We import nostalgic toys for a gift-shop chain that reviews its range, and its suppliers, every year. We want a wind-up tin toy robot with a satellite dish, sold to adult collectors.

1. Volume is 30,000 a year, and reorders must match the first batch.
2. It has a space-age look: a box-shaped body with a television on the chest, a face window, a dish above one shoulder, and a spanner in the right hand.
3. It walks by itself on a smooth table, upright, with the key in or out. Each foot must rise at least 2 mm, so that it is seen to step.
4. One winding gives at least 0.25 m of walking and at least 20 seconds.
5. It is wound by finger and thumb with a loose key. It must survive the key being pushed home with 10 N, and being forced with 350 N mm at the end of the wind.
6. With the key out, each arm can be set by hand to any angle and stays there. The hand's load is 1 g at most.
7. With the key out and the arms at any angle, it stays within 135 mm high, 60 mm wide and 75 mm deep, to suit our carton.
8. It weighs no more than 80 g with the key.
9. It is used indoors and dry, and the owner does no maintenance.
10. Edges that hands touch must not cut.
11. The maker is a tin-toy press shop. Its sheet is printed and varnished flat, so no join may need heat. Final assembly is done by hand with small bench presses.

**Design reasoning**

**What one step asks of the spring**

I plan for 67 g with the key, or 0.66 N. The load cases are:
- the body lifted over one foot
- the key pushed with 10 N
- 350 N mm against a fully wound spring
- a raised hand holding 1 g

**Getting a foot off the table**

| Choice | Option | Result |
|---|---|---|
| Leg | Hinged at a fixed hip | A foot 52.6 mm below the hip, swung 2.9°, rises 52.6 × (1 − cos 2.9°) = 0.07 mm. Loses. |
| Leg | Eye on an eccentric, slot on a fixed pin | A 1.3 mm throw lifts the foot 2 × 1.3 = 2.6 mm. Chosen. |
| Balance | Plain soles | Their main inner edge is 6.15 mm from the middle, so the toy falls inward. Loses. |
| Balance | Two bars on each sole, 4.8 mm past the middle | The weight stays between the supports. Chosen. |
| Speed | Air fan | It brakes well only at thousands of rpm, which needs more wheels. Loses. |
| Speed | Star wheel and rocking pallet | Works at a few hundred rpm. Chosen. |
| Arm pivot | Shoulder | The arms sweep 39.0 and 41.6 mm, 80.6 mm together. Too deep for the carton. |
| Arm pivot | Elbow | They sweep 30.6 and 33.6 mm, 64.2 mm together. Chosen. |

The guide pin is 26 mm above the crankshaft. A foot therefore moves 2 × 1.3 × 52.6/26 = 5.3 mm a step, and I count on 4.5 mm after slip.

**Bars that pass each other**

Both feet carry 3.2 mm bars at the same places, 11.9 mm before and behind the leg. With both feet down, the feet are 5.3 mm apart lengthwise, which leaves 2.1 mm between bars. As the bars start to overlap, the moving foot is 2.1 mm up. Taking off 0.4 mm for the bar and 0.8 mm for tilt leaves a little over 0.8 mm, before play.

The key draws the balance point sideways by 4 g × 26.5 mm / 67 g = 1.6 mm, and the dish, mast and spanner add about 0.6 mm. The left foot's bars still reach 2.6 mm beyond it.

**Spring, train and brake**

The mainspring is 5 × 0.15 mm strip. At 22 N mm its stress is 6 × 22/(5 × 0.15²) = 1,170 MPa, which suits spring strip hardened to 1,700 MPa or more. Left open it would spread into the train, so it sits in a cup. The crankshaft leaves a radius of 9.42 − 0.95 = 8.47 mm, and the cup takes 8.25 mm.

Wheels of 54 and 40 teeth drive pinions of 9 and 8, a step-up of 6 × 5 = 30.

| Axis | Needs | Has |
|---|---|---|
| Crank | 0.66 N × 1.3 mm = 0.86 N mm, before friction | 22/6 = 3.7 N mm, before friction |
| Arbor | about 9 N mm with friction, estimated | 22 N mm fully wound |
| Arm | 0.04 N × 25.3 mm = 1.0 N mm, with the arm's own 3 g or so all counted at the hand | 9 N × 0.15 × 2.5 mm = 3.4 N mm |

I expect seven turns of winding, 5.5 of them useful. That gives 5.5 × 6 × 2 = 66 steps, or 0.30 m. The pallet should hold the crank between 85 and 45 rpm, for about 30 seconds.

The shafts run in oiled holes in two 0.5 mm plates, with 0.08 mm play. At the great wheel's teeth the force is 22/8.1 = 2.7 N, or about 2.7/(0.6 × 0.3 × 0.3) = 50 MPa at their roots. Even soft brass yields only at about 100 MPa. A sprung ratchet lets the key turn while the train rests.

**Pushing and forcing the key**

A 10 N push acts 13.9 mm above the motor's floor, so it tips the motor with 139 N mm. Two struts run out to 14.6 mm left of the middle. They bring the floor reaction down to about 7 N, where the plates alone would see about 14 N.

There is no stop on the wind; it ends when the spring lies solid on its core. Forced to 350 N mm, the arbor's 2.4 mm square carries 350/(0.208 × 2.4³) = 122 MPa; its case-hardened steel yields in shear at about 170 MPa. A lug on the left plate is there to keep the spring's outer hook from opening.

The keyhole is in the right side. The key's wings turn 2.2 mm outside the arm's outer face.

**Sheet that is printed before it is shaped**

No join needs heat: most sheet pieces hold by bent tabs, and the crank wheel, star wheel and pallet are pressed on knurls. At 30,000 a year, dies suit every sheet piece. They also press blunt the edges within a hand's reach that aren't tumbled, with the burr on the inside.

| Pieces | Material | Process and what it asks |
|---|---|---|
| Torso wrap and sides, head, neck, leg covers, mast clip | DC01 steel, 0.2 mm, tinned | Stamped and folded; main folds of 0.3 mm inside radius or more, open corners |
| Arms, screen, cap, dome, ears, visor, shoes | same | Drawn; sloping walls, rounded edges |
| Skirt and dish; soles; legs and motor plates | S355 steel, 0.3; 0.4; 0.5 mm | Stamped; thicker where they carry load |
| Spring cup, star wheel, pallet, spanner, arm back plates | DC01 steel, 0.2 to 1.2 mm | Cup drawn, others blanked |
| Arbor, crankshaft, other shafts, dish hub | C10C steel | Cold headed; shafts case-hardened, pinions hobbed |
| Gear wheels, retainers, rings; arm rivets | Brass C260 | Blanked; rivets headed |
| Mainspring, ratchet | Spring steel | Coiled; blanked |
| Mast | S235 wire, 1.6 mm | Two bends |
| Eccentrics | Acetal | Moulded, with a D-bore that sets them half a turn apart |
| Key | Zinc, nickel-plated | Die-cast, socket cored by a slide |

The M3 spacer washers and curved spring washers at the arm pivots are bought. There are no cables or hoses.

**Closing it up by hand**

1. Build the spring, cup and arbor onto the left plate. Stand the other shafts in it and close it with the right plate.
2. Fit eccentrics and legs on the bare motor, where a straight punch reaches the retainers and rings.
3. Pass the skirt up over the legs and bend the motor's tangs. Add shoes, then soles.
4. Tab screen, neck and aerial to the wrap and the head to the neck, and lower it all over the motor.
5. Close each arm round its rivet and rivet it to its side. Push the sides on and fold in their tabs.
6. Wind, test the walk and set the bars by hand.

The motor is oiled at assembly. Nothing is meant to be reopened.

**Check against the brief**

| Need | Verdict |
|---|---|
| 30,000 a year, matching reorders | Shapes repeat from dies and moulds; print match to be tested; not costed |
| Look | Met: box body, chest television, face window, dish above the right shoulder, spanner in the right hand |
| Foot rises 2 mm | 2.6 mm by the stroke, but only about 2 mm with all play taken up; to be tested, and the throw lengthened if it falls short |
| Walks upright, key in or out | Static margin 2.6 mm with the key, before play; walking to be tested |
| 0.25 m and 20 s | 0.30 m and 30 s estimated; to be tested |
| Wound by finger and thumb, loose key | Met: it takes about 22 N mm when fully wound, before friction, where fingers can force 350 N mm, and the key slides on and off a square |
| Key pushed with 10 N | Struts take the tipping; plate and floor bending to be tested |
| Wind forced with 350 N mm | Square holds; the key's socket, both spring hooks and the cup's tabs to be tested |
| Arms stay at any angle | Met: friction holds 3.4 N mm, and 1.0 N mm is needed. A spanner that reached 36.2 mm from the arm's pivot would pass the lifted shoe's side by only about 0.1 mm, less than the leg's side play, and might rub there. This one reaches √(27.8² + 10.0²) + 4.1 = 33.6 mm. The pivot stands 44.7 − (27.6 + 1.3 − 25.5 + 7.0) = 34.3 mm above the lifted shoe, so the spanner passes 0.7 mm over it |
| 135 × 60 × 75 mm | Met: about 121 × 51 × 64 mm |
| 80 g | 67 g estimated; to be weighed |
| Indoor use, no maintenance | Oil life to be tested |
| Edges | Dish, spanner, legs and soles are tumbled. If that scuffs the varnish on legs and soles, they must be pressed blunt instead. The side panels' flanges lie flat on the wrap with their edges bare, so these and other sheet edges within a hand's reach are pressed blunt, with the burr on the inside, which costs a die stage; to be tested |
| No heat in joins | Met: all are bent, riveted, crimped or pressed cold |

**Weak spots still open**

- A bar's tip bends at about 355 × (3.2 × 0.4²/6)/10.95 = 2.8 N, and a tip only 0.1 mm high makes the toy rock. That is why the bars are set at the walking test. A careless hand can undo this, and the owner does no maintenance, so before release they need a rib or thicker sheet that still fits the 0.8 mm left for passing.
- There is no stop lever, so the owner holds the legs while winding. The buyer must agree to that, or a lever that stops the pallet be added.
- The right arm covers the keyhole when it hangs straight down, and must be swung forward first. I have to ask the buyer about this too; otherwise the keyhole moves.

The model below draws sheet edges square; the dies blunt them.

design.py (build123d, millimetres) builds the pieces and their assembly, and ends with product, the parts list, where each made piece names the folder of its shop programs. Its other words: bodies: what moves as one, the first standing still; joins: how the copies of a body hold; joints: a tree, each at 0 in the pose drawn; loose: taken away before the rest moves; flexible: thin and springy; loops: pins that close a linkage; couples: gears, screws, belts and cables; followers: pushed along until they touch; springs: their two ends; order: each copy with the way it comes from, and how far; show: about six seconds of the product at work; along: threaded on before the wire is fixed; pushed: stays until it is moved on; bends: pressed aside as the other moves; yearly: how many are made in a year; spec: the ratings, loads, sizes and flows of such a product; tools: tool points with their payload; balances: it walks, flies, swims or balances. Part 1 of 2:

FILE: design.py
"""Wind-up tinplate robot with a satellite dish. x points to its back, y to its right, z up."""

import math
from functools import cache

from build123d import *


# ---------------------------------------------------------------- sheet and tabs
TIN = 0.2
FOLD_R = 0.3  # inside radius of folds in tinplate
FOLD = FOLD_R + TIN
RELIEF = 0.15  # a flange stops this far short of a corner
TAB_W, TAB_R, TAB_LAP = 1.8, 0.12, 1.1  # tab: width, bend radius, length that is bent over inside
SLOT_L, SLOT_W = 2.1, 0.5
STEEL, LEG_T, SOLE_T = 0.5, 0.5, 0.4  # motor plates, legs and soles
TANG_W, TANG_LAP = 2.4, 1.0  # tangs are the tabs of thicker sheet
TANG_SLOT_L, TANG_PLAY = 2.6, 0.25

# ---------------------------------------------------------------- torso
SKIRT_Z, TORSO_Z = 20.6, 27.0  # undersides, with the legs at mid stroke
TORSO_H, TORSO_W = 41.0, 36.0
WAIST_D, CHEST_D, CHAMFER = 37.6, 35.2, 2.7
SIDE_LIP, SIDE_SILL = 2.3, 2.2  # flanges of a side: round the wrap, and under it
WRAP_IN = TIN + 0.03  # the wrap lies this far inside the sides' flanges
WRAP_W, WRAP_R, WRAP_SILL = 34.9, 0.8, 3.4
TOP_Z = TORSO_Z + TORSO_H - WRAP_IN
WALL_LEAN = math.degrees(math.atan((WAIST_D - CHEST_D) / 2 / (TORSO_H - CHAMFER)))
CHEST_TABS, BACK_TABS, ROOF_TABS = (5.0, 18.0, 31.0), (5.0, 27.0), (-8.5, 8.5)  # of a side
LATCH_L, LATCH_W, LATCH_LAP = 2.2, 1.3, 0.8  # a side's tab, 1.15 long, lies over its slot and is swung down into it
RAIL_Y, RAIL_L, RIB_W, RIB_H = 12.8, 23.0, 0.8, 0.7
RIB_Y, RIB_UP, RIB_L = 11.0, 7.6, 6.6  # two ribs low on the back
PANEL_UP, PANEL_W, PANEL_L, PANEL_H = 25.0, 21.0, 18.0, 0.6  # raised panel on the back
DIALS_Y, DIAL_UP, DIAL_D, DIAL_H = (-11.8, -7.4, 7.4, 11.8), 4.4, 2.4, 0.4
KEYHOLE_D = 5.5  # in the right side, behind the arm
SKIRT_D, SKIRT_W = 32.6, 31.4
SKIRT_T, SKIRT_TAB_Y = 0.3, 9.0  # heavier sheet, as it carries the motor
SKIRT_H = TORSO_Z + WRAP_IN - SKIRT_Z
SKIRT_LAP, SKIRT_LAP_Z = 2.3, (1.0, 5.9)  # the side walls lap round the corners and latch there: length, bottom and top
LEG_WINDOW_L, LEG_WINDOW_Y = 19.2, (5.2, 13.8)  # a leg runs free in it, and is caught by its edges when pushed sideways
SCREEN_UP, SCREEN_W, SCREEN_L, SCREEN_H, SCREEN_R = 22.2, 24.6, 25.4, 2.3, 1.8
SCREEN_TAB_Y = 6.8
TUBE_ROWS = ((20.6, 22.4, 0.0, 4.5), (19.2, 20.9, 0.5, 4.2), (16.0, 17.4, 1.1, 3.5), (11.0, 12.0, 1.55, 2.8), (4.0, 4.4, 1.8, 2.2))  # bulge of the television tube: width, length, height, fullness

# ---------------------------------------------------------------- head
NECK_W, NECK_H, NECK_SLOPE = 17.2, 3.5, 55.0
NECK_TAB_X, NECK_WINDOW = 5.5, 3.0  # two tabs lanced from its floor
HEAD_Z = TOP_Z + NECK_H
HEAD_H, HEAD_W, JAW_D, BROW_D = 21.8, 24.6, 24.8, 23.4
HEAD_LEAN = math.degrees(math.atan((JAW_D - BROW_D) / 2 / HEAD_H))
CAP_W, CAP_H, CAP_R, CAP_EDGE, CAP_TAB_Y = 21.2, 4.1, 2.4, 1.6, 5.0
DOME_LINE = ((6.4, 0), (5.1, 3.5, 3.0), (1.6, 4.3, 6.0), (0, 4.3))  # radius, height, blend
EAR_UP, EAR_LINE = 10.8, ((5.8, 0), (5.5, 3.9, 1.4), (0, 3.9))
VISOR_UP, VISOR_W, VISOR_L, VISOR_H, VISOR_BOW, VISOR_TAB_Y = 13.9, 18.6, 9.2, 4.1, 22.0, 6.0
MOUTH_UP, MOUTH_W, MOUTH_L, MOUTH_H = 4.4, 8.8, 3.8, 0.3  # raised plate under the visor
NAPE_W, NAPE_L, NAPE_LATCHES = 2.4, 19.0, (5.5, 16.0)  # the lap seam down the back of the head and its slots; an emboss
DRAFT = 5.0  # of drawn walls

# ---------------------------------------------------------------- aerial
MAST_D, MAST_R, MAST_Y = 1.6, 2.0, 13.2
MAST_UP, MAST_L = 17.0, 63.0  # its lower end enters the back here; length between the two bends
MAST_FOOT, MAST_REACH = 3.4, 5.0  # the bent ends, in the back and in the hub
MAST_OFF = MAST_D / 2 + 0.05  # from the back to the wire's middle
MAST_HOLE_L = 3.0
CLIP_UP, CLIP_H, CLIP_R, CLIP_TAB_DOWN = 37.2, 4.8, 0.65, 1.4
DISH_D, DISH_DEPTH, DISH_SEAT, DISH_SECTORS, DISH_SCALLOP = 25.6, 2.9, 6.0, 8, 0.25
DISH_T, DISH_WINDOWS, DISH_SPOKE = 0.3, ((3.8, 4.8), (6.0, 7.3), (8.6, 10.3)), 1.4
HUB_D, HUB_H, HUB_TAIL_D, HUB_RIM_D, HUB_RIM_H = 5.4, 2.7, 2.8, 3.6, 0.45
HUB_BACK = 2.3  # from the mast's middle to the back of the dish

# ---------------------------------------------------------------- arms
PIVOT_X, PIVOT_Z = 3.3, 44.7  # an arm turns about its elbow disc
UPPER_ARM, FOREARM, HAND_REACH, ELBOW_ANGLE = 14.6, 14.0, 25.3, 112.5
SHOULDER_LINE = ((8.4, 0), (7.8, 6.0, 1.3), (4.1, 6.0, 0.6), (3.4, 6.7, 0.8), (0, 6.7))
ELBOW_LINE = ((6.7, 0), (6.3, 4.2, 0.8), (5.2, 4.2, 0.5), (4.5, 5.3, 1.2), (0, 5.3))
WRIST_LINE = ((6.0, 0), (5.5, 5.0, 0.9), (4.2, 5.0, 0.7), (3.5, 4.5, 0.6), (0, 4.5))
HAND_LINE = ((5.3, 0), (5.0, 3.4, 1.3), (0, 3.4))
ARM_WEBS = ((4.5, 3.9), (5.0, 3.8), (2.0, 2.9))  # between the discs: radius of the waist, height
WEB_EDGE, WEB_SUNK = 0.8, 0.15
CLAW_ANGLE, CLAW_EYE, CLAW_OPEN, CLAW_DEPTH, CLAW_SLOPE = -35.0, 1.1, 24.0, 0.45, 35.0
HAND_TABS, SHOULDER_TABS = (70.0, -110.0), (-45.0, 180.0)
ARM_PLATE, ARM_MARGIN = TIN, 0.25
WASHER_D, WASHER_BORE, WASHER_H = 7.0, 3.2, 0.5  # ISO 7089 M3
WAVE_D, WAVE_T, WAVE_H = 6.0, 0.15, 0.5  # spring washer as fitted: pressed down from 0.75 with 9 N
RIVET_D, RIVET_HEAD_D, RIVET_HEAD_H, RIVET_GAP = 3.0, 6.0, 0.8, 0.15  # gap: from its post to the elbow's crown
RIVET_TAIL_D, RIVET_BORE, RIVET_SET_D, RIVET_SET_H = 2.2, 1.4, 3.4, 0.3  # its hollow tail, and the rim rolled from it
PIVOT_HOLE_D = 3.15
SPANNER_T, SPANNER_W, SPANNER_ANGLE = 0.6, 3.6, -76.0
PEG_D, PEG_H = 1.1, 0.2  # locates the spanner in the arm's back
SPANNER_ENDS = ((10.3, 8.2, 4.2, -20.0), (-12.5, 7.4, 3.8, 200.0))  # place, head, jaw, way that it opens; the first passes over a lifted shoe
LEFT_ARM = 210.0  # the forearm's direction, from +x toward +z
RIGHT_ARM = 236.0

# ---------------------------------------------------------------- legs
LEG_Y, LEG_L, LEG_W = 6.0, 25.5, 13.2  # inner face; from the crank to the sole; width
LEG_EYE_D, STEM_W, LEG_TANG_X, EYE_PLAY = 10.2, 5.2, 3.0, 0.15
SHOE_L, SHOE_W, SHOE_H, HEEL_R, SHOE_EDGE, SHOE_X = 35.0, 12.2, 7.0, 4.2, 1.8, -0.6
SHOE_Y = LEG_Y + LEG_T + SHOE_W / 2 + 0.05
SHOE_TABS = (-7.6, 7.6)
COVER_W, COVER_H, COVER_TABS = 11.4, 14.2, (2.5, 8.0)  # its tabs stay below the skirt's floor
COVER_D, ANKLE_TABS = SHOE_Y - LEG_Y - LEG_T + TIN / 2, (-3.2, 3.2)  # its face is tabbed into the middle of the shoe, and braces the ankle
SOLE_RIM, LEDGE_Y, LEDGE_L = 0.4, 5.2, 10.0  # the ledge takes the leg's tangs
# Both soles have two balance bars at the same places. A lifted foot carries its bars over those of the standing foot, and sets them down ahead.
BAR_X, BAR_W, BAR_TIP_R, BAR_REACH = 11.9, 3.2, 0.8, 4.8  # reach: past the robot's middle
BAR_ROOT, BAR_JOGGLE = 0.2, 30.0  # a bar is joggled down to the floor at its root
STUD_D, STUD_H, STUDS_X = 0.8, 0.7, (-12.8, 12.8)  # dimples just inside the bars' outer edges, on which heel and toe land square

# ---------------------------------------------------------------- motor; levels are measured from the middle toward the left
# The spring is the only supply: there are no cables, boards or sensors. It takes 7 turns and gives 22 N mm; walking asks 9 at most, which leaves 5.5 turns.
# The train steps up 6 x 5 = 30, and the pallet holds the crank to 85 rpm, falling to 45: 66 steps of 4.5 mm, or 0.3 m, in half a minute.
MODULE, SHIFT, BACKLASH = 0.3, 0.35, 0.03
CLOSE_UP = 0.03  # shafts stand this much closer, as the teeth push them apart in their holes
GREAT_Z, CRANK_PINION_Z, CRANK_WHEEL_Z, ESCAPE_PINION_Z = 54, 9, 40, 8
CRANK_Z, THROW, GUIDE_UP = 27.6, 1.3, 26.0
CRANK_POSE = 211.0  # the left crank, from +x toward +z
ARBOR_WAY, ESCAPE_WAY, PALLET_WAY, PALLET_SPAN = 50.0, 160.0, 114.0, 7.0
FRAME_IN, FRAME_L, FRAME_TOP_W, FRAME_WALL_H = 4.6, 28.2, 6.0, 9.0
FRAME_BROW = ((-3.5, 22.5, 3.0), (-11.5, 18.5, 2.0))  # a plate's front edge, down from the guide pin: x, height, blend
FRAME_OUT = FRAME_IN + STEEL
FRAME_Z, FRAME_TOP = SKIRT_Z + SKIRT_T, CRANK_Z + GUIDE_UP + 3.0
FRAME_TANG_UP, FLOOR_TANG_X, FRAME_EAR = 7.2, 11.6, 0.95
STRUT_H, STRUT_L = 3.6, 10.0  # two struts stand on the floor and take the push on the key
PLAY, PIVOT_PLAY, FLOAT = 0.1, 0.08, 0.1  # of a pin in its hole, of a pivot of the train, and at each end
SHAFT_END = FRAME_OUT + 0.3
CUP_D, CUP_H, CUP_T, CUP_HOLE_D, CUP_TABS = 16.5, 5.6, 0.3, 4.9, (115.0, 295.0)
CUP_BOSS_D, CUP_BOSS_H = 6.4, 0.7  # backs the ratchet
CUP_NOTCH, CUP_NOTCH_H, CUP_NOTCH_WAY = 2.2, 5.25, 40.0  # for the spring's outer hook
SPRING_W, SPRING_T, SPRING_LEVEL = 5.0, 0.15, -0.55
SPRING_STRAIN = 0.0057  # all along the strip when it lies solid on the core: 1170 MPa at 22 N mm
SPRING_HALF_TURNS, SPRING_PITCH, SPRING_OFF = 51, 0.222, 0.075
SPRING_HOOK_R, SPRING_CLAW, SPRING_TAIL = 0.7, 0.45, 4.0  # both hooks; the straight ends of the inner and the outer one
SPRING_END_WAY = CUP_NOTCH_WAY + 10.0  # the outer hook begins here
KEEPER_W, KEEPER_H, KEEPER_GAP, KEEPER_SHIFT = 5.5, 5.2, 0.2, 1.8  # a lug of the left plate behind the outer hook's tail
CORE_D, CORE_PIVOT_D, JOURNAL_D, COLLAR_D, NECK_D = 3.6, 1.8, 4.8, 5.6, 3.5
CATCH_AT, CATCH_END, CATCH_R = (0.75, 0.6), -1.7, 1.1  # the rebate along the core that the inner hook drops into: its corner, its end and run-out
CATCH_FLAT = 1.4  # a flat leads the hook in, and takes the edge off the rebate's lip
RATCHET_AF, RATCHET_CORNERS, KEY_AF, KEY_CORNERS = 3.7, 4.6, 2.4, 3.2  # the two squares: across flats, across their rounded corners
ARBOR_LEVELS = (SHAFT_END, -0.9, -2.0, -2.7, -7.4, -16.5)  # its left end; ends of core, square, journal, neck and key square
RATCHET_T, RATCHET_HUB_D, PAWLS, PAWL_R, PAWL_W = 0.2, 6.6, 3, 4.6, 1.2
PAWL_ROOT, PAWL_KNEE, PAWL_TIP, PAWL_DIP, PAWL_BEND_R = 3.0, -0.2, -2.6, 15.0, 0.8  # places along a pawl; its tip is bent down
GREAT_T, GREAT_LEVEL, CATCHES, CATCH_PLAY = 0.6, -2.65, 6, 0.25
WHEEL_T, CRANK_PINION_LEVELS, ESCAPE_PINION_LEVELS = 0.5, (-3.3, -1.6), (-4.5, -2.4)
SHAFT_D, SHAFT_FLAT, CRANK_BODY_D, SEAT_D = 1.5, 0.45, 1.9, 2.1  # crankshaft: ends, their flats from the axis, journals, seat of the wheel
PIVOT_D, STAFF_D, ESCAPE_SEAT_D, SEAT_LEAD = 1.2, 1.6, 1.8, 0.3  # escape shaft and pallet staff; a seat stands this far out of its wheel
GRIP, SLIP = 0.05, 0.06  # a pressed bore is this much under its knurl, and a keyed one this much over its square or flat
STAR_TEETH, STAR_TIP, STAR_ROOT, STAR_T, TIP_R = 8, 4.9, 2.8, 0.6, 0.3
PALLET_LINE = ((5.3, 20), (5.4, 47.25), (3.8, 56.25), (5.6, 67.25), (6.8, 53.25), (7.4, 20))  # about the star wheel: radius, angle
PALLET_T, PALLET_BOSS_D, BOB_D, BOB_L, BOB_W, BOB_WAY = 1.2, 3.8, 5.6, 13.5, 2.2, 159.0
PALLET_COLLAR_D, PALLET_COLLAR_H = 2.6, 1.0
ECCENTRIC_D, ECCENTRIC_RIM_D, ECCENTRIC_DRAFT = 6.0, 7.6, 2.0
RING_D, RING_T, RING_Y = 5.0, 0.8, LEG_Y + LEG_T + 0.15
PILLAR_D, PILLAR_NECK_D, GUIDE_D = 3.0, 2.5, 1.8

# ---------------------------------------------------------------- key
KEY_D, KEY_L, KEY_T, KEY_Y = 4.8, 23.0, 1.6, 10.6  # shank; from the mouth to the line of the eyes; wings; mouth when it is in
KEY_EYES, KEY_EYE_D, KEY_WING = 21.0, 3.6, ((17.0, 0), (19.6, 14.8, 3.6), (27.6, 14.2, 3.6), (23.6, 0, 14.0))
SOCKET_AF, SOCKET_DEPTH, KEY_DRAFT = 2.8, 6.0, 1.5  # the socket narrows to fit the arbor's square
SOCKET_MOUTH_D, SOCKET_LEAD = 3.9, 1.2  # its round mouth leads the square in


def polar(radius, angle, centre=(0, 0)):
    return (centre[0] + radius * math.cos(math.radians(angle)), centre[1] + radius * math.sin(math.radians(angle)))


CRANK_AT = (0, CRANK_Z)
GUIDE_AT = (0, CRANK_Z + GUIDE_UP)
ARBOR_AT = polar(MODULE * (GREAT_Z + CRANK_PINION_Z) / 2 - CLOSE_UP, ARBOR_WAY, CRANK_AT)
ESCAPE_AT = polar(MODULE * (CRANK_WHEEL_Z + ESCAPE_PINION_Z) / 2 - CLOSE_UP, ESCAPE_WAY, CRANK_AT)
PALLET_AT = polar(PALLET_SPAN, PALLET_WAY, ESCAPE_AT)
SHOULDER_AT = polar(UPPER_ARM, -ELBOW_ANGLE)
ARM_DISCS = ((SHOULDER_AT, SHOULDER_LINE), ((0, 0), ELBOW_LINE), ((FOREARM, 0), WRIST_LINE), ((HAND_REACH, 0), HAND_LINE))
UP = (Align.CENTER, Align.CENTER, Align.MIN)


# ================================================================ sketching and sheet-metal features
def shape(*corners):
    """A closed sketch through corners (x, y) or (x, y, blend radius)."""
    with BuildSketch() as sketch:
        Polygon(*[c[:2] for c in corners], align=None)
        for x, y, *blend in corners:
            if blend:
                fillet(sketch.vertices().sort_by_distance((x, y, 0))[0], blend[0])
    return sketch.sketch


def inset(corners, by, closed=False):
    """The line through corners, moved to its left; blends keep their centres."""
    points = [Vector(*c[:2]) for c in corners]
    ways = [(b - a).normalized() for a, b in zip(points, points[1:] + points[:1])]
    moved = []
    for k, (point, corner) in enumerate(zip(points, corners)):
        before = ways[k - 1] if k or closed else ways[0]
        after = ways[k] if k < len(points) - 1 or closed else before
        point += Vector(0, 0, 1).cross(before + after) * by / (1 + before.dot(after))
        moved.append((point.X, point.Y, *(r - math.copysign(1, before.cross(after).Z) * by for r in corner[2:])))
    return moved


def turned(*corners):
    """A solid of revolution about z through (radius, z) corners."""
    return revolve(Plane.XZ * shape(*corners), Axis.Z, mode=Mode.PRIVATE)


def crown(line, wall=0.0):
    """A drawn round cap from its rim at z = 0 up to the axis; with a wall, the room inside it."""
    (r0, _), (r1, z1, *_), *rest = inset(line, wall) if wall else line
    z0 = inset(line, wall)[0][1]
    return turned((0, 0), (r0 - (r1 - r0) * z0 / (z1 - z0), 0), *inset(line, wall)[1:])


def edge(origin, onward, toward):
    """The end of a sheet: it runs on along z and bends toward y."""
    return Plane(origin, x_dir=Vector(toward).cross(Vector(onward)), z_dir=onward)


def bend(at, width, angle, radius, thick=TIN):
    """Adds a bend to the sheet's end, and gives the new end."""
    axis = Axis(at.origin + at.y_dir * math.copysign(radius + thick / 2, angle), at.x_dir * -math.copysign(1, angle))
    revolve(at * Face.make_rect(width, thick), axis, abs(angle))
    swung = lambda vector: vector.rotate(Axis((0, 0, 0), axis.direction), abs(angle))
    return Plane(axis.position + swung(at.origin - axis.position), at.x_dir, swung(at.z_dir))


def flat(at, width, length, thick=TIN, end_width=None, corner=None):
    """Adds a flat stretch to the sheet's end, and gives the new end."""
    far, blend = (end_width or width) / 2, [corner] if corner else []
    outline = shape((-width / 2, 0), (width / 2, 0), (far, length, *blend), (-far, length, *blend))
    extrude(Plane(at.origin, at.x_dir, -at.y_dir) * outline, thick / 2, both=True)
    return at.offset(length)


def beside(at, by):
    return Plane(at.origin + at.x_dir * by, at.x_dir, at.z_dir)


def tab(at, through, closed, way=1, size=(TAB_W, TAB_R, TAB_LAP), thick=TIN):
    """A tab on the sheet's end: straight as it is made, or bent over behind the sheet that it passes through."""
    width, radius, lap = size
    shank = max(through - radius, 0)
    if not closed:
        flat(at, width, shank + math.pi / 2 * (radius + thick / 2) + lap, thick)
    else:
        flat(bend(flat(at, width, shank, thick) if shank else at, width, 90 * way, radius, thick), width, lap, thick)


def tang(at, through, closed, thick=STEEL):
    tab(at, through, closed, 1, (TANG_W, thick / 2, TANG_LAP), thick)


def rim_tabs(shell, spots, through, closed, thick=TIN, way=1):
    """Tabs that carry a drawn wall on below its rim, and are bent inward (way 1) or outward. spots: a point on the rim, and the direction out of the shell."""
    for (x, y), heading in spots:
        out = Vector(*polar(1, heading))
        window = Plane((x, y, 0), x_dir=out, z_dir=(0, 0, 1)) * Face.make_rect(2.0, TAB_W)
        root = (shell.faces().filter_by(Plane.XY).sort_by(Axis.Z)[0] & window).faces()[0]
        if not closed:
            extrude(root, through - TAB_R + math.pi / 2 * (TAB_R + thick / 2) + TAB_LAP, dir=(0, 0, -1))
            continue
        extrude(root, through - TAB_R, dir=(0, 0, -1))
        inner = min((Vector(v) - Vector(x, y)).dot(out * way) for v in root.vertices())
        axis = Axis(Vector(x, y, TAB_R - through) + out * way * (inner - TAB_R), Vector(0, 0, way).cross(out))
        knee = root.translate((0, 0, TAB_R - through))
        revolve(knee, axis, 90)
        extrude(knee.rotate(axis, 90), TAB_LAP, dir=out * -way)


def slots(at, spots, thick=TIN, size=(SLOT_W, SLOT_L), sunk=TIN / 2):
    """Slots in the face at a plane, for tabs whose outer faces stand at spots (point, direction)."""
    holes = [at * Pos(*polar(-sunk, heading, point)) * Rot(Z=heading) * Face.make_rect(*size) for point, heading in spots]
    extrude(holes, -thick, mode=Mode.SUBTRACT)


def emboss(at, length, width, radius, height, thick=TIN):
    """Raises a flat top of that size from the face at a plane, with walls at 45 degrees."""
    with BuildSketch() as foot:
        if length == width == 2 * radius:
            Circle(radius + height)
        elif width == 2 * radius:
            SlotOverall(length + 2 * height, width + 2 * height)
        else:
            RectangleRounded(length + 2 * height, width + 2 * height, radius + height)
    extrude(at * foot.sketch, height, taper=45)
    extrude(at.offset(-thick) * foot.sketch, height, taper=45, mode=Mode.SUBTRACT)


def on(plane, x, y, turn=0):
    return Plane(plane.location * Pos(x, y) * Rot(Z=turn))


def pad(outline, height, blend, wall=0.0):
    """A drawn tray with a flat top, on an outline at z = 0; with a wall, the room inside it."""
    with BuildPart() as part:
        extrude(outline, height - wall, taper=DRAFT)
        fillet(part.edges().group_by(Axis.Z)[-1], blend - wall)
    return part.part


def oblong(length, width, radius, wall=0.0):
    with BuildSketch() as sketch:
        RectangleRounded(length - 2 * wall, width - 2 * wall, radius - wall)
    return sketch.sketch


# ================================================================ torso
TORSO_LINE = [(WAIST_D / 2, 0), (CHEST_D / 2, TORSO_H - CHAMFER), (CHEST_D / 2 - CHAMFER, TORSO_H), (CHAMFER - CHEST_D / 2, TORSO_H), (-CHEST_D / 2, TORSO_H - CHAMFER), (-WAIST_D / 2, 0)]
WRAP_LINE = inset(TORSO_LINE, WRAP_IN, closed=True)


def leaning(half_depth, lean, way):
    """The outer face of a front (way -1) or back wall: y runs up it from z = 0."""
    return Plane((way * half_depth, 0, 0), x_dir=(0, way, 0), z_dir=(way * math.cos(math.radians(lean)), 0, math.sin(math.radians(lean))))


CHEST, BACK = (leaning(WAIST_D / 2, WALL_LEAN, way).offset(-WRAP_IN) for way in (-1, 1))
ROOF = Plane.XY.offset(TORSO_H - WRAP_IN)
SCREEN_TABS = [((x, way * SCREEN_L / 2), 90 * way) for x in (-SCREEN_TAB_Y, SCREEN_TAB_Y) for way in (-1, 1)]
SKIRT_END = SKIRT_D / 2 - SKIRT_T - 0.03  # its front and back walls lie inside the laps
SKIRT_TABS = [((way * SKIRT_END, y), 90 - 90 * way) for y in (-SKIRT_TAB_Y, SKIRT_TAB_Y) for way in (-1, 1)]
WRAP_FORMS = [  # face, length, width, corner radius and height of each emboss
    *[(on(ROOF, 0, y), RAIL_L, RIB_W, RIB_W / 2, RIB_H) for y in (-RAIL_Y, RAIL_Y)],
    *[(on(BACK, y, RIB_UP, 90), RIB_L, RIB_W, RIB_W / 2, RIB_H) for y in (-RIB_Y, RIB_Y)],
    (on(BACK, 0, PANEL_UP), PANEL_W, PANEL_L, 1.0, PANEL_H),
    *[(on(CHEST, y, DIAL_UP), DIAL_D, DIAL_D, DIAL_D / 2, DIAL_H) for y in DIALS_Y],
]


def make_torso_wrap(embossed=True):
    """Chest, top and back in one strip, with a sill at each end for the skirt."""
    (waist, low), *shoulders, _ = WRAP_LINE
    line = [(waist - WRAP_SILL, low), (waist, low, FOLD), *[(*p, WRAP_R) for p in shoulders], (-waist, low, FOLD), (WRAP_SILL - waist, low)]
    latch_y = TORSO_W / 2 - SIDE_LIP - 0.05 - LATCH_W / 2
    with BuildPart() as part:
        extrude(Plane.XZ * shape(*line, *inset(line, TIN)[::-1]), WRAP_W / 2, both=True)
        for wall, heights in ((CHEST, CHEST_TABS), (BACK, BACK_TABS)):
            slots(wall, [((y, up), 0) for y in (-latch_y, latch_y) for up in heights], size=(LATCH_W, LATCH_L), sunk=0)
        slots(ROOF, [((x, y), 90) for x in ROOF_TABS for y in (-latch_y, latch_y)], size=(LATCH_W, LATCH_L), sunk=0)
        slots(ROOF, [((way * (NECK_TAB_X - TAB_R), 0), 90 - 90 * way) for way in (-1, 1)])
        slots(on(CHEST, 0, SCREEN_UP), SCREEN_TABS)
        slots(Plane.XY.offset(low + TIN), SKIRT_TABS, sunk=SKIRT_T / 2)
        slots(BACK, [((MAST_Y, CLIP_UP - CLIP_TAB_DOWN), 0)], size=(MAST_D + 2 * TIN + 0.2, SLOT_L), sunk=0)
        with BuildSketch(on(BACK, MAST_Y, MAST_UP + (MAST_HOLE_L - MAST_D - PLAY) / 2, 90)):
            SlotOverall(MAST_HOLE_L, MAST_D + PLAY)
        extrude(amount=-TIN, mode=Mode.SUBTRACT)
        for form in WRAP_FORMS if embossed else ():
            emboss(*form)
    return part.part


def side(hand, closed):
    """A side of the torso, its outer face on z = 0. Its flanges close over the wrap, and their tabs are pushed into it."""
    face = inset(TORSO_LINE, FOLD, closed=True)
    on_wall = lambda wall, heights: [Vector(hand * p.X, p.Z) for p in (wall.from_local_coords((0, up)) for up in heights)]
    right, left = (on_wall(BACK, BACK_TABS), on_wall(CHEST, CHEST_TABS))[::hand]
    tabs = [right, [], [Vector(x, TORSO_H) for x in ROOF_TABS], [], left, None]
    with BuildPart() as part:
        extrude(shape(*face), -TIN)
        for a, b, spots in zip(face, face[1:] + face[:1], tabs):
            a, b = Vector(*a, -TIN / 2), Vector(*b, -TIN / 2)
            width = (b - a).length - 2 * RELIEF
            end = bend(edge((a + b) / 2, (b - a).cross(Vector(0, 0, 1)), (0, 0, -1)), width, 90, FOLD_R)
            end = flat(end, width, (SIDE_SILL if spots is None else SIDE_LIP) - FOLD)
            for spot in spots or ():
                tab(beside(end, (spot - end.origin).dot(end.x_dir)), 0, closed, size=(TAB_W, TAB_R, LATCH_LAP))
        with Locations((hand * PIVOT_X, PIVOT_Z - TORSO_Z)):
            Hole((RIVET_TAIL_D + PLAY) / 2, TIN)
        if hand < 0:
            with Locations((-ARBOR_AT[0], ARBOR_AT[1] - TORSO_Z)):
                Hole(KEYHOLE_D / 2, TIN)
    return part.part


def make_left_side(closed=True):
    return side(1, closed)


def make_right_side(closed=True):
    return side(-1, closed)


def make_skirt(closed=True):
    """The tray under the torso: it carries the motor, and the legs pass through it. Its side walls lap round the corners."""
    fold, (low, high) = FOLD_R + SKIRT_T, SKIRT_LAP_Z
    length, width = 2 * (SKIRT_END - fold), SKIRT_W - 2 * fold
    latch_y = SKIRT_W / 2 - SKIRT_LAP - 0.05 - LATCH_W / 2
    with BuildPart() as part:
        Box(length, width, SKIRT_T, align=UP)
        for way in (-1, 1):
            end = bend(edge((way * length / 2, 0, SKIRT_T / 2), (way, 0, 0), (0, 0, 1)), width - 2 * RELIEF, 90, FOLD_R, SKIRT_T)
            end = flat(end, width - 2 * RELIEF, SKIRT_H - fold, SKIRT_T)
            for y in (-SKIRT_TAB_Y, SKIRT_TAB_Y):
                tab(beside(end, y), TIN, closed, -1, (TAB_W, SKIRT_T / 2, TAB_LAP), SKIRT_T)
            slots(leaning(SKIRT_END, 0, way), [((y, (low + high) / 2), 0) for y in (-latch_y, latch_y)], SKIRT_T, (LATCH_W, LATCH_L), 0)
        for way in (-1, 1):
            end = bend(edge((0, way * width / 2, SKIRT_T / 2), (0, way, 0), (0, 0, 1)), length - 2 * RELIEF, 90, FOLD_R, SKIRT_T)
            flat(flat(end, length - 2 * RELIEF, low - fold, SKIRT_T), SKIRT_D - 2 * fold, SKIRT_H - low, SKIRT_T)
            for hand in (-1, 1):
                corner = edge((hand * (SKIRT_D / 2 - fold), way * (SKIRT_W - SKIRT_T) / 2, (low + high) / 2), (hand, 0, 0), (0, -way, 0))
                end = flat(bend(corner, high - low, 90, FOLD_R, SKIRT_T), high - low, SKIRT_LAP - fold, SKIRT_T)
                tab(end, 0, closed, 1, (TAB_W, SKIRT_T / 2, LATCH_LAP), SKIRT_T)
        with BuildSketch():
            with GridLocations(0, sum(LEG_WINDOW_Y), 1, 2):
                RectangleRounded(LEG_WINDOW_L, LEG_WINDOW_Y[1] - LEG_WINDOW_Y[0], 0.5)
            with GridLocations(2 * FLOOR_TANG_X, 2 * FRAME_IN + STEEL, 2, 2):
                Rectangle(TANG_SLOT_L, STEEL + TANG_PLAY)
        extrude(amount=SKIRT_T, mode=Mode.SUBTRACT)
    return part.part


def screen_body(wall=0.0):
    with BuildPart() as part:
        add(pad(oblong(SCREEN_W, SCREEN_L, SCREEN_R, wall), SCREEN_H, 0.9, wall))
        for width, length, height, full in TUBE_ROWS:
            swell = lambda v: math.copysign(abs(v) ** (2 / full), v)
            with BuildSketch(Plane.XY.offset(SCREEN_H + height - wall)):
                with BuildLine():
                    Spline([(width / 2 * swell(c), length / 2 * swell(s)) for c, s in (polar(1, 11.25 + 22.5 * k) for k in range(16))], periodic=True)
                make_face()
        loft()
    return part.part


def make_screen(closed=True):
    """The television on the chest: a frame with a bulged tube."""
    with BuildPart() as part:
        add(screen_body())
        add(screen_body(TIN), mode=Mode.SUBTRACT)
        rim_tabs(part.part, SCREEN_TABS, TIN, closed)
    return part.part


# ================================================================ head
FACE, NAPE = (leaning(JAW_D / 2, HEAD_LEAN, way) for way in (-1, 1))
CHEEKS = [Plane((0, way * HEAD_W / 2, EAR_UP), x_dir=(-way, 0, 0), z_dir=(0, way, 0)) for way in (-1, 1)]
EAR_TABS = [(polar(EAR_LINE[0][0], a), a) for a in (90, 270)]
DOME_TABS = [(polar(DOME_LINE[0][0], a), a) for a in (0, 180)]
CAP_TABS = [((way * CAP_W / 2, y), 90 - 90 * way) for y in (-CAP_TAB_Y, CAP_TAB_Y) for way in (-1, 1)]
VISOR_TABS = [((x, way * VISOR_L / 2), 90 * way) for x in (-VISOR_TAB_Y, VISOR_TAB_Y) for way in (-1, 1)]
HEAD_TABS_X = (-6.0, 6.0)
HEAD_FORMS = [(on(FACE, 0, MOUTH_UP), MOUTH_W, MOUTH_L, 0.4, MOUTH_H), (on(NAPE, 0, HEAD_H / 2, 90), NAPE_L, NAPE_W, 0.4, TIN)]


def make_neck(closed=True):
    """An upturned pyramid whose flanges are the floor of the head."""
    slope, middle = math.radians(NECK_SLOPE), FOLD_R + TIN / 2
    floor = NECK_W - 2 * FOLD * math.tan(slope / 2)
    rise = (NECK_H - TIN - 2 * middle * (1 - math.cos(slope))) / math.sin(slope)
    foot, top = floor - 2 * RELIEF, floor + 2 * rise * math.cos(slope)
    with BuildPart() as part:
        Box(floor, floor, TIN, align=UP)
        for turn, out in ((0, JAW_D), (90, HEAD_W), (180, JAW_D), (270, HEAD_W)):
            end = bend(edge((*polar(floor / 2, turn), TIN / 2), polar(1, turn), (0, 0, 1)), foot, NECK_SLOPE, FOLD_R)
            end = bend(flat(end, foot, rise, end_width=top), top, -NECK_SLOPE, FOLD_R)
            brim = out / 2 - end.origin.dot(end.z_dir)
            flat(end, top, brim, end_width=top + 2 * brim)
        with BuildSketch(Plane.XY.offset(NECK_H)):
            with GridLocations(2 * HEAD_TABS_X[1], HEAD_W, 2, 2):
                Rectangle(SLOT_L, SLOT_W + TIN)
        extrude(amount=-TIN, mode=Mode.SUBTRACT)
        with BuildSketch():
            with GridLocations(2 * NECK_TAB_X - NECK_WINDOW, 0, 2, 1):
                Rectangle(NECK_WINDOW, NECK_WINDOW)
        extrude(amount=TIN, mode=Mode.SUBTRACT)
        for way in (-1, 1):
            tab(bend(edge((way * NECK_TAB_X, 0, TIN / 2), (-way, 0, 0), (0, 0, -1)), TAB_W, 90, TAB_R), 0, closed)
    return part.part


def make_head(closed=True, embossed=True):
    """A box folded down from its top, with open corners, a raised mouth and a seam down the nape."""
    lean = math.radians(HEAD_LEAN)
    setback = FOLD * math.tan(math.pi / 4 - lean / 2)
    top_d, top_w = BROW_D - 2 * setback, HEAD_W - 2 * FOLD
    with BuildPart() as part:
        with Locations((0, 0, HEAD_H - TIN)):
            Box(top_d, top_w, TIN, align=UP)
        for way in (-1, 1):
            end = bend(edge((way * top_d / 2, 0, HEAD_H - TIN / 2), (way, 0, 0), (0, 0, -1)), top_w - 2 * RELIEF, 90 - HEAD_LEAN, FOLD_R)
            flat(flat(end, top_w - 2 * RELIEF, 2 * TIN), HEAD_W - 2 * TIN - 0.1, HEAD_H - setback - 2 * TIN)
            end = bend(edge((0, way * top_w / 2, HEAD_H - TIN / 2), (0, way, 0), (0, 0, -1)), top_d - 2 * RELIEF, 90, FOLD_R)
            end = flat(flat(end, top_d - 2 * RELIEF, 2 * TIN), BROW_D, HEAD_H - FOLD - 2 * TIN, end_width=JAW_D)
            for x in HEAD_TABS_X:
                tab(beside(end, x), TIN, closed)
        for cheek in CHEEKS:
            slots(cheek, EAR_TABS)
        slots(on(FACE, 0, VISOR_UP), VISOR_TABS)
        slots(Plane.XY.offset(HEAD_H), CAP_TABS)
        slots(NAPE, [((NAPE_W / 2 + SLOT_W + 2 * TIN, up), 0) for up in NAPE_LATCHES], sunk=0)
        for form in HEAD_FORMS if embossed else ():
            emboss(*form)
    return part.part


def cap_body(wall=0.0):
    return pad(oblong(CAP_W, CAP_W, CAP_R, wall), CAP_H, CAP_EDGE, wall)


def make_cap(closed=True):
    with BuildPart() as part:
        add(cap_body())
        add(cap_body(TIN), mode=Mode.SUBTRACT)
        rim_tabs(part.part, CAP_TABS, TIN, closed)
        slots(Plane.XY.offset(CAP_H), DOME_TABS)
    return part.part


def make_dome(closed=True):
    with BuildPart() as part:
        add(crown(DOME_LINE))
        add(crown(DOME_LINE, TIN), mode=Mode.SUBTRACT)
        rim_tabs(part.part, DOME_TABS, TIN, closed)
    return part.part


def make_ear(closed=True):
    with BuildPart() as part:
        add(crown(EAR_LINE))
        add(crown(EAR_LINE, TIN), mode=Mode.SUBTRACT)
        rim_tabs(part.part, EAR_TABS, TIN, closed)
    return part.part


def visor_body(wall=0.0):
    with BuildPart() as part:
        extrude(oblong(VISOR_W, VISOR_L, 1.4, wall), VISOR_H + 1, taper=DRAFT)
        with Locations((0, 0, VISOR_H - VISOR_BOW)):
            Cylinder(VISOR_BOW - wall, 2 * VISOR_L, rotation=(90, 0, 0), mode=Mode.INTERSECT)
        fillet(part.faces().sort_by(Axis.Z)[-1].edges(), 0.7 - wall)
    return part.part


def make_visor(closed=True):
    """The face window, bowed across its width."""
    with BuildPart() as part:
        add(visor_body())
        add(visor_body(TIN), mode=Mode.SUBTRACT)
        rim_tabs(part.part, VISOR_TABS, TIN, closed)
    return part.part


# ================================================================ aerial
def make_mast():
    """Wire with both ends bent forward: the lower one into the back, the upper one into the hub."""
    with BuildPart() as part:
        with BuildLine(Plane.XZ) as path:
            FilletPolyline((-MAST_FOOT, 0), (0, 0), (0, MAST_L), (-MAST_REACH, MAST_L), radius=MAST_R)
        with BuildSketch(Plane.YZ.offset(-MAST_FOOT)):
            Circle(MAST_D / 2)
        sweep(path=path.line)
    return part.part


def make_mast_clip(closed=True):
    """A strap round the mast; its two tabs pass through the back and are spread. The back's face is z = 0."""
    inside, high = MAST_D, MAST_OFF + MAST_D / 2
    with BuildPart() as part:
        with Locations((0, 0, high)):
            Box(inside - 2 * CLIP_R, CLIP_H, TIN, align=UP)
        for way in (-1, 1):
            end = bend(edge((way * (inside / 2 - CLIP_R), 0, high + TIN / 2), (way, 0, 0), (0, 0, -1)), CLIP_H, 90, CLIP_R)
            end = flat(end, CLIP_H, high - CLIP_R)
            tab(beside(end, -CLIP_TAB_DOWN * end.x_dir.Y), TIN, closed, way=-1)
    return part.part


def dish_body(wall=0.0):
    """The full disc from which the dish is trimmed: its back's middle is z = 0 and it opens toward -z."""
    rim, seat, over = DISH_D / 2, DISH_SEAT / 2, DISH_D / 2 + 1
    depth = lambda r: DISH_DEPTH * (r * r - seat * seat) / (rim * rim - seat * seat) + wall
    with BuildPart() as part:
        with BuildSketch(Plane.XZ):
            with BuildLine():
                Polyline((over, -depth(over)), (over, -2 * DISH_DEPTH), (0, -2 * DISH_DEPTH), (0, -wall), (seat, -wall))
                ThreePointArc((seat, -wall), (rim * 2 / 3, -depth(rim * 2 / 3)), (over, -depth(over)))
            make_face()
        revolve(axis=Axis.Z)
    return part.part


def dish_outline():
    step = 360 / DISH_SECTORS
    with BuildSketch() as sketch:
        with BuildLine():
            for k in range(DISH_SECTORS):
                SagittaArc(polar(DISH_D / 2, k * step), polar(DISH_D / 2, (k + 1) * step), DISH_SCALLOP)
        make_face()
        fillet(sketch.vertices(), 0.6)
    return sketch.sketch


def dish_windows():
    """Corners of the windows: three in each sector, between straight spokes."""
    half = math.pi / DISH_SECTORS
    wide = lambda r: r * math.tan(half) - DISH_SPOKE / 2 / math.cos(half)
    rows = [[(a, -wide(a)), (b, -wide(b)), (b, wide(b)), (a, wide(a))] for a, b in DISH_WINDOWS]
    return [[(*tuple(Vector(p).rotate(Axis.Z, (k + 0.5) * 360 / DISH_SECTORS))[:2], 0.25) for p in row] for row in rows for k in range(DISH_SECTORS)]


def make_dish():
    with BuildPart() as part:
        add(dish_body())
        add(dish_body(DISH_T), mode=Mode.SUBTRACT)
        extrude(dish_outline(), 2 * DISH_DEPTH, both=True, mode=Mode.INTERSECT)
        extrude([shape(*window).face() for window in dish_windows()], 2 * DISH_DEPTH, both=True, mode=Mode.SUBTRACT)
        Hole((HUB_TAIL_D + PLAY) / 2, DISH_T)
    return part.part


def hub_line(closed=True):
    bore, tail = MAST_D / 2, HUB_TAIL_D / 2
    rim = [(tail, 0), (HUB_RIM_D / 2, 0), (HUB_RIM_D / 2, HUB_RIM_H, 0.2), (bore, HUB_RIM_H)]
    straight = HUB_RIM_H * ((HUB_RIM_D / 2) ** 2 - bore**2) / (tail**2 - bore**2)
    return [(bore, -DISH_T - HUB_H), (HUB_D / 2, -DISH_T - HUB_H, 1.4), (HUB_D / 2, -DISH_T), (tail, -DISH_T), *(rim if closed else [(tail, straight), (bore, straight)])]


def make_dish_hub(closed=True):
    """The knob in the dish: its tail is rolled over behind it, and then crimped on the mast."""
    with BuildPart() as part:
        add(turned(*hub_line(closed)))
    return part.part


# ================================================================ arms: the elbow is the origin, the forearm lies along x
ARM_TABS = [(polar(line[0][0], a, at), a) for (at, line), ways in ((ARM_DISCS[3], HAND_TABS), (ARM_DISCS[0], SHOULDER_TABS)) for a in ways]


def web_corners(k, sunk=0.0):
    """The middles of disc k and the next, and between them the centres of the two waist arcs that touch both."""
    (a, line_a), (b, line_b) = ARM_DISCS[k:k + 2]
    near, far, span = line_a[0][0] + ARM_WEBS[k][0] - sunk, line_b[0][0] + ARM_WEBS[k][0] - sunk, math.dist(a, b)
    heading = math.degrees(math.atan2(b[1] - a[1], b[0] - a[0]))
    spread = math.degrees(math.acos((near**2 + span**2 - far**2) / (2 * near * span)))
    return a, polar(near, heading - spread, a), b, polar(near, heading + spread, a)


def arm_outline(grow=0.0):
    with BuildSketch() as sketch:
        for k, (waist, _) in enumerate(ARM_WEBS):
            corners = web_corners(k)
            add(shape(*corners))
            with Locations(*corners[1::2]):
                Circle(waist - grow, mode=Mode.SUBTRACT)
        for at, line in ARM_DISCS:
            with Locations(at):
                Circle(line[0][0] + grow)
    return sketch.sketch


def arm_web(k, wall):
    (waist, height), corners = ARM_WEBS[k], web_corners(k, WEB_SUNK)
    top = waist + wall + (height - wall) * math.tan(math.radians(DRAFT))
    scoop = turned((0, 0), (waist + wall, 0), (top, height - wall, WEB_EDGE - wall), (top + 2, height - wall), (top + 2, height + 1), (0, height + 1))
    with BuildPart() as part:
        extrude(shape(*corners), height - wall)
        with Locations(*corners[1::2]):
            add(scoop, mode=Mode.SUBTRACT)
    return part.part


def claw(wall):
    """The keyhole with sloping walls that is sunk into the hand to make it a claw."""
    reach, grow = 2 * HAND_LINE[0][0], wall * math.tan(math.radians(90 - CLAW_SLOPE) / 2)
    floor = Plane.XY.offset(HAND_LINE[-1][1] - CLAW_DEPTH - wall)
    jaws = shape(*inset([(0, 0), polar(reach, -CLAW_OPEN), polar(reach, CLAW_OPEN)], -grow, closed=True))
    flared = shape(*inset([(0, 0), polar(reach, -CLAW_OPEN), polar(reach, CLAW_OPEN)], -grow - math.tan(math.radians(CLAW_SLOPE)), closed=True))
    with BuildPart() as part:
        loft([floor * jaws, floor.offset(1) * flared], ruled=True)
        with Locations(floor):
            Cone(CLAW_EYE + grow, CLAW_EYE + grow + math.tan(math.radians(CLAW_SLOPE)), 1, align=UP)
    return Pos(HAND_REACH, 0) * Rot(Z=CLAW_ANGLE) * part.part


@cache
def arm_body(wall=0.0):
    with BuildPart() as part:
        for at, line in ARM_DISCS:
            with Locations(at):
                add(crown(line, wall))
        for k in range(len(ARM_WEBS)):
            add(arm_web(k, wall))
        add(claw(wall), mode=Mode.SUBTRACT)
    return part.part


def arm(closed):
    with BuildPart() as part:
        add(arm_body())
        add(arm_body(TIN), mode=Mode.SUBTRACT)
        rim_tabs(part.part, ARM_TABS, ARM_PLATE, closed)
    return part.part


def make_left_arm(closed=True):
    return arm(closed)


def spanner_way():
    """The room that the spanner takes across the hand."""
    return Pos(HAND_REACH, 0) * Rot(Z=SPANNER_ANGLE) * extrude(Face.make_rect(2 * HAND_LINE[0][0] + 1, SPANNER_W + PLAY), SPANNER_T, mode=Mode.PRIVATE)


def make_right_arm(closed=True):
    """The mirror of the left arm, with two notches in the hand that hold the spanner down."""
    with BuildPart() as part:
        add(arm(closed))
        add(spanner_way(), mode=Mode.SUBTRACT)
        mirror(about=Plane.XZ, mode=Mode.REPLACE)
    return part.part


def make_arm_plate():
    """The flat back of either arm."""
    with BuildPart() as part:
        with BuildSketch():
            add(arm_outline(ARM_MARGIN))
            for point, heading in ARM_TABS:
                with Locations(Location(point, heading)):
                    Rectangle(SLOT_W + TIN + 0.1, SLOT_L, mode=Mode.SUBTRACT)
            Circle(PIVOT_HOLE_D / 2, mode=Mode.SUBTRACT)
            with Locations((HAND_REACH, 0)):
                Circle((PEG_D + PLAY) / 2, mode=Mode.SUBTRACT)
        extrude(amount=ARM_PLATE)
    return part.part


def rivet_line(closed=True):
    grip, tail, bore = WASHER_H + ARM_PLATE + WAVE_H, RIVET_TAIL_D / 2, RIVET_BORE / 2
    head, post = grip + RIVET_HEAD_H, WASHER_H + ARM_PLATE + ELBOW_LINE[-1][1] - TIN - RIVET_GAP
    straight = RIVET_SET_H * ((RIVET_SET_D / 2) ** 2 - bore**2) / (tail**2 - bore**2)
    end = [(bore, -TIN - RIVET_SET_H), (RIVET_SET_D / 2, -TIN - RIVET_SET_H, 0.15), (RIVET_SET_D / 2, -TIN), (tail, -TIN)] if closed else [(bore, -TIN - straight), (tail, -TIN - straight, 0.2)]
    return [(0, 0), (bore, 0), *end, (tail, 0), (RIVET_D / 2, 0), (RIVET_D / 2, grip), (RIVET_HEAD_D / 2, grip), (RIVET_HEAD_D / 2, head, 0.4), (RIVET_D / 2, head, 0.3), (RIVET_D / 2, post, 0.3), (0, post)]


def make_arm_rivet(closed=True):
    """The arm's pivot; under its head a wave washer holds the arm by friction. It is shut into the arm first:
    while its tail is rolled over inside the torso's side, its post bears through the elbow's crown on the press's nest."""
    with BuildPart() as part:
        add(turned(*rivet_line(closed)))
    return part.part


def make_washer():
    with BuildPart() as part:
        Cylinder(WASHER_D / 2, WASHER_H, align=UP)
        Cylinder(WASHER_BORE / 2, WASHER_H, align=UP, mode=Mode.SUBTRACT)
    return part.part


def make_wave_washer():
    """Bowed across its diameter: its rim stands on the arm's back, and its crest on the rivet's head."""
    rise = WAVE_H - WAVE_T
    bow = ((WAVE_D / 2) ** 2 + rise**2) / (2 * rise)
    with BuildPart() as part:
        with Locations((0, 0, rise - bow)):
            Cylinder(bow + WAVE_T, 2 * WAVE_D, rotation=(90, 0, 0))
            Cylinder(bow, 2 * WAVE_D, rotation=(90, 0, 0), mode=Mode.SUBTRACT)
        Cylinder(WAVE_D / 2, 4 * WAVE_H, mode=Mode.INTERSECT)
        Cylinder(WASHER_BORE / 2, 4 * WAVE_H, mode=Mode.SUBTRACT)
    return part.part


def make_spanner(pegged=True):
    with BuildPart() as part:
        with BuildSketch() as outline:
            with Locations((sum(end[0] for end in SPANNER_ENDS) / 2, 0)):
                Rectangle(SPANNER_ENDS[0][0] - SPANNER_ENDS[1][0], SPANNER_W)
            for x, head, _, _ in SPANNER_ENDS:
                with Locations((x, 0)):
                    Circle(head / 2)
            fillet([v for v in outline.vertices() if abs(abs(v.Y) - SPANNER_W / 2) < 0.01], 2.0)
            for x, head, jaw, way in SPANNER_ENDS:
                with Locations(Location(polar(head / 2 - 1, way, (x, 0)), way)):
                    RectangleRounded(head, jaw, jaw / 2 - 0.4, mode=Mode.SUBTRACT)
            fillet([v for v in outline.vertices() for x, head, jaw, way in SPANNER_ENDS if abs(math.dist((v.X, v.Y), (x, 0)) - head / 2) < 0.01 and (Vector(v) - Vector(x, 0)).dot(Vector(polar(1, way))) > head / 2.6 and abs(v.Y) > 0.01], 0.35)
        extrude(amount=SPANNER_T)
        if pegged:
            with Locations((0, 0, SPANNER_T)):
                Cylinder(PEG_D / 2, PEG_H, align=UP)
            Cylinder(PEG_D / 2, PEG_H, align=UP, mode=Mode.SUBTRACT)
    return part.part


# ================================================================ legs
COVER_SLOTS = [((way * COVER_W / 2, SHOE_H - LEG_L + up), 90 - 90 * way) for up in COVER_TABS for way in (-1, 1)]
SHOE_SPOTS = [((x, way * SHOE_W / 2), 90 * way) for x in SHOE_TABS for way in (-1, 1)]

def make_leg(closed=True):
    """A flat link: its eye (the origin) runs on the eccentric, its slot on the guide pin. z is outward."""
    top = GUIDE_UP + THROW + 3.0
    with BuildPart() as part:
        with BuildSketch():
            add(shape((-LEG_W / 2, -LEG_L), (LEG_W / 2, -LEG_L), (LEG_W / 2, -3.0, 2.0), (-LEG_W / 2, -3.0, 2.0)))
            Circle(LEG_EYE_D / 2)
            add(shape((-STEM_W / 2, 0), (STEM_W / 2, 0), (STEM_W / 2, top, 2.0), (-STEM_W / 2, top, 2.0)))
            Circle((ECCENTRIC_D + EYE_PLAY) / 2, mode=Mode.SUBTRACT)
            with Locations((0, GUIDE_UP)):
                SlotCenterToCenter(2 * THROW + 0.6, GUIDE_D + PLAY, rotation=90, mode=Mode.SUBTRACT)
        extrude(amount=LEG_T)
        slots(Plane.XY.offset(LEG_T), COVER_SLOTS, LEG_T)
        for x in (-LEG_TANG_X, LEG_TANG_X):
            tab(edge((x, -LEG_L, LEG_T / 2), (0, -1, 0), (0, 0, 1)), SOLE_T, closed, 1, (TANG_W, LEG_T / 2, TANG_LAP), LEG_T)
    return part.part


def make_leg_cover(closed=True):
    """The channel on the outside of a leg, tabbed to the leg and into the shoe; the leg's face is z = 0."""
    with BuildPart() as part:
        with Locations((0, COVER_H / 2, COVER_D - TIN)):
            Box(COVER_W - 2 * FOLD, COVER_H, TIN, align=UP)
        for way in (-1, 1):
            end = bend(edge((way * (COVER_W / 2 - FOLD), COVER_H / 2, COVER_D - TIN / 2), (way, 0, 0), (0, 0, -1)), COVER_H, 90, FOLD_R)
            end = flat(end, COVER_H, COVER_D - FOLD)
            for up in COVER_TABS:
                tab(beside(end, (up - COVER_H / 2) * end.x_dir.Y), LEG_T, closed)
        for x in ANKLE_TABS:
            tab(edge((x, 0, COVER_D - TIN / 2), (0, -1, 0), (0, 0, 1)), TIN, closed)
    return part.part


def footprint(grow=0.0):
    toe, heel, half = SHOE_X - SHOE_L / 2, SHOE_X + SHOE_L / 2, SHOE_W / 2
    return shape(*inset([(toe, -half, half - 0.3), (heel, -half, HEEL_R), (heel, half, HEEL_R), (toe, half, half - 0.3)], -grow, closed=True))


def shoe_body(wall=0.0):
    with BuildPart() as part:
        extrude(footprint(-wall), SHOE_H - wall, taper=2)
        fillet(part.edges().group_by(Axis.Z)[-1], SHOE_EDGE - wall)
    return part.part


def make_shoe(closed=True):
    with BuildPart() as part:
        add(shoe_body())
        add(shoe_body(TIN), mode=Mode.SUBTRACT)
        rim_tabs(part.part, SHOE_SPOTS, SOLE_T, closed)
        slots(Plane.XY.offset(SHOE_H), [((x, 0), 90) for x in ANKLE_TABS], sunk=0)
    return part.part


SOLE_STUDS = [(on(Plane.YX.offset(SOLE_T), 0, x), STUD_D, STUD_D, STUD_D / 2, STUD_H) for x in STUDS_X]


def sole(inward, embossed):
    """A sole, its upper face on z = 0; inward is the way along y to the other foot."""
    rim, ledge, notch = SHOE_W / 2 + SOLE_RIM, SHOE_Y - LEDGE_Y, 2 * (SOLE_RIM + TIN + 0.1)
    radius, joggle = 1.5 * SOLE_T, math.radians(BAR_JOGGLE)
    ramp = (STUD_H - (2 * radius + SOLE_T) * (1 - math.cos(joggle))) / math.sin(joggle)
    with BuildPart() as part:
        with BuildSketch():
            add(footprint(SOLE_RIM))
            for half, out, *blend in ((BAR_X + BAR_W / 2, rim), (LEDGE_L / 2, ledge, 0.6)):
                add(shape((-half, 0), (half, 0), (half, inward * out, *blend), (-half, inward * out, *blend)))
            with Locations((0, -inward * rim)):
                Rectangle(SHOE_TABS[1] - SHOE_TABS[0] + SLOT_L, notch, mode=Mode.SUBTRACT)
            with Locations([(x, inward * rim) for x in SHOE_TABS]):
                Rectangle(SLOT_L, notch, mode=Mode.SUBTRACT)
            with Locations([(x, inward * (SHOE_Y - LEG_Y - LEG_T / 2)) for x in (-LEG_TANG_X, LEG_TANG_X)]):
                Rectangle(TANG_SLOT_L, LEG_T + TANG_PLAY, mode=Mode.SUBTRACT)
        extrude(amount=-SOLE_T)
        for x in (-BAR_X, BAR_X):
            end = flat(edge((x, inward * rim, -SOLE_T / 2), (0, inward, 0), (0, 0, -1)), BAR_W, BAR_ROOT, SOLE_T)
            end = bend(flat(bend(end, BAR_W, BAR_JOGGLE, radius, SOLE_T), BAR_W, ramp, SOLE_T), BAR_W, -BAR_JOGGLE, radius, SOLE_T)
            flat(end, BAR_W, SHOE_Y + BAR_REACH - abs(end.origin.Y), SOLE_T, corner=BAR_TIP_R)
        for form in SOLE_STUDS if embossed else ():
            emboss(*form, SOLE_T)
    return part.part


def make_left_sole(embossed=True):
    return sole(1, embossed)


def make_right_sole(embossed=True):
    return sole(-1, embossed)


# ================================================================ motor: z is the level, toward the robot's left
FRAME_H = FRAME_TOP - FRAME_Z
CUP_SPOTS = [(polar(CUP_D / 2, a), a) for a in CUP_TABS]
CUP_TURN = CUP_NOTCH_WAY - 90
SPRING_RADII = [(CORE_D + SPRING_T) / 2 + SPRING_OFF + k * SPRING_PITCH / 2 for k in range(SPRING_HALF_TURNS + 1)]
KEEPER_R = SPRING_RADII[-1] + SPRING_PITCH / 2 * math.cos(math.radians(SPRING_END_WAY)) + 2 * SPRING_HOOK_R + SPRING_T / 2 + KEEPER_GAP
CUP_LINE = ((CUP_D / 2, 0), (CUP_D / 2, CUP_H, 0.9), (CUP_BOSS_D / 2 + CUP_BOSS_H, CUP_H, 0.4), (CUP_BOSS_D / 2, CUP_H + CUP_BOSS_H, 0.7), (0, CUP_H + CUP_BOSS_H))


def in_frame(point):
    return (point[0], point[1] - FRAME_Z)


def keeper_edge(along):
    """A point of a plate's sloping rear edge, which the keeper is folded from."""
    return polar(along, SPRING_END_WAY + 90, polar(KEEPER_R - STEEL, SPRING_END_WAY, in_frame(ARBOR_AT)))


def frame_plate(half_length, arbor_d):
    rear = keeper_edge((keeper_edge(0)[0] - half_length) / math.sin(math.radians(SPRING_END_WAY)))
    with BuildSketch() as sketch:
        add(shape((-half_length, 0), (half_length, 0), rear, (*keeper_edge(KEEPER_SHIFT + KEEPER_W), 3.0), (FRAME_TOP_W / 2, FRAME_H, 1.0), (-FRAME_TOP_W / 2, FRAME_H, 1.0), *FRAME_BROW, (-half_length, FRAME_WALL_H + 2)))
        for point, shaft in ((ARBOR_AT, arbor_d), (CRANK_AT, CRANK_BODY_D), (ESCAPE_AT, PIVOT_D), (PALLET_AT, PIVOT_D), (GUIDE_AT, PILLAR_NECK_D)):
            with Locations(in_frame(point)):
                Circle((shaft + PIVOT_PLAY) / 2, mode=Mode.SUBTRACT)
    return sketch.sketch


def make_left_plate(closed=True):
    """The flat plate of the motor, with a lug that keeps the spring's outer hook shut; its inner face is z = 0."""
    with BuildPart() as part:
        extrude(frame_plate(FRAME_L / 2 + FRAME_EAR, CORE_PIVOT_D), STEEL)
        end = bend(edge((*keeper_edge(KEEPER_SHIFT), STEEL / 2), polar(1, SPRING_END_WAY), (0, 0, -1)), KEEPER_W, 90, STEEL, STEEL)
        flat(end, KEEPER_W, KEEPER_H - STEEL, STEEL, corner=1.0)
        top = Plane.XY.offset(STEEL)
        slots(top, [((way * FRAME_L / 2, FRAME_TANG_UP), 90 - 90 * way) for way in (-1, 1)], STEEL, (STEEL + TANG_PLAY, TANG_SLOT_L), STEEL / 2)
        with BuildSketch(top):
            with GridLocations(FRAME_L + 2 * FRAME_EAR, 0, 2, 1):
                Rectangle(2 * (FRAME_EAR + STEEL) + TANG_PLAY, 2 * STRUT_H + TANG_PLAY)
        extrude(amount=-STEEL, mode=Mode.SUBTRACT)
        slots(on(top, *in_frame(ARBOR_AT)), CUP_SPOTS, STEEL, (SLOT_W + 0.1, SLOT_L), CUP_T / 2)
        for x in (-FLOOR_TANG_X, FLOOR_TANG_X):
            tang(edge((x, 0, STEEL / 2), (0, -1, 0), (0, 0, 1)), SKIRT_T, closed)
    return part.part
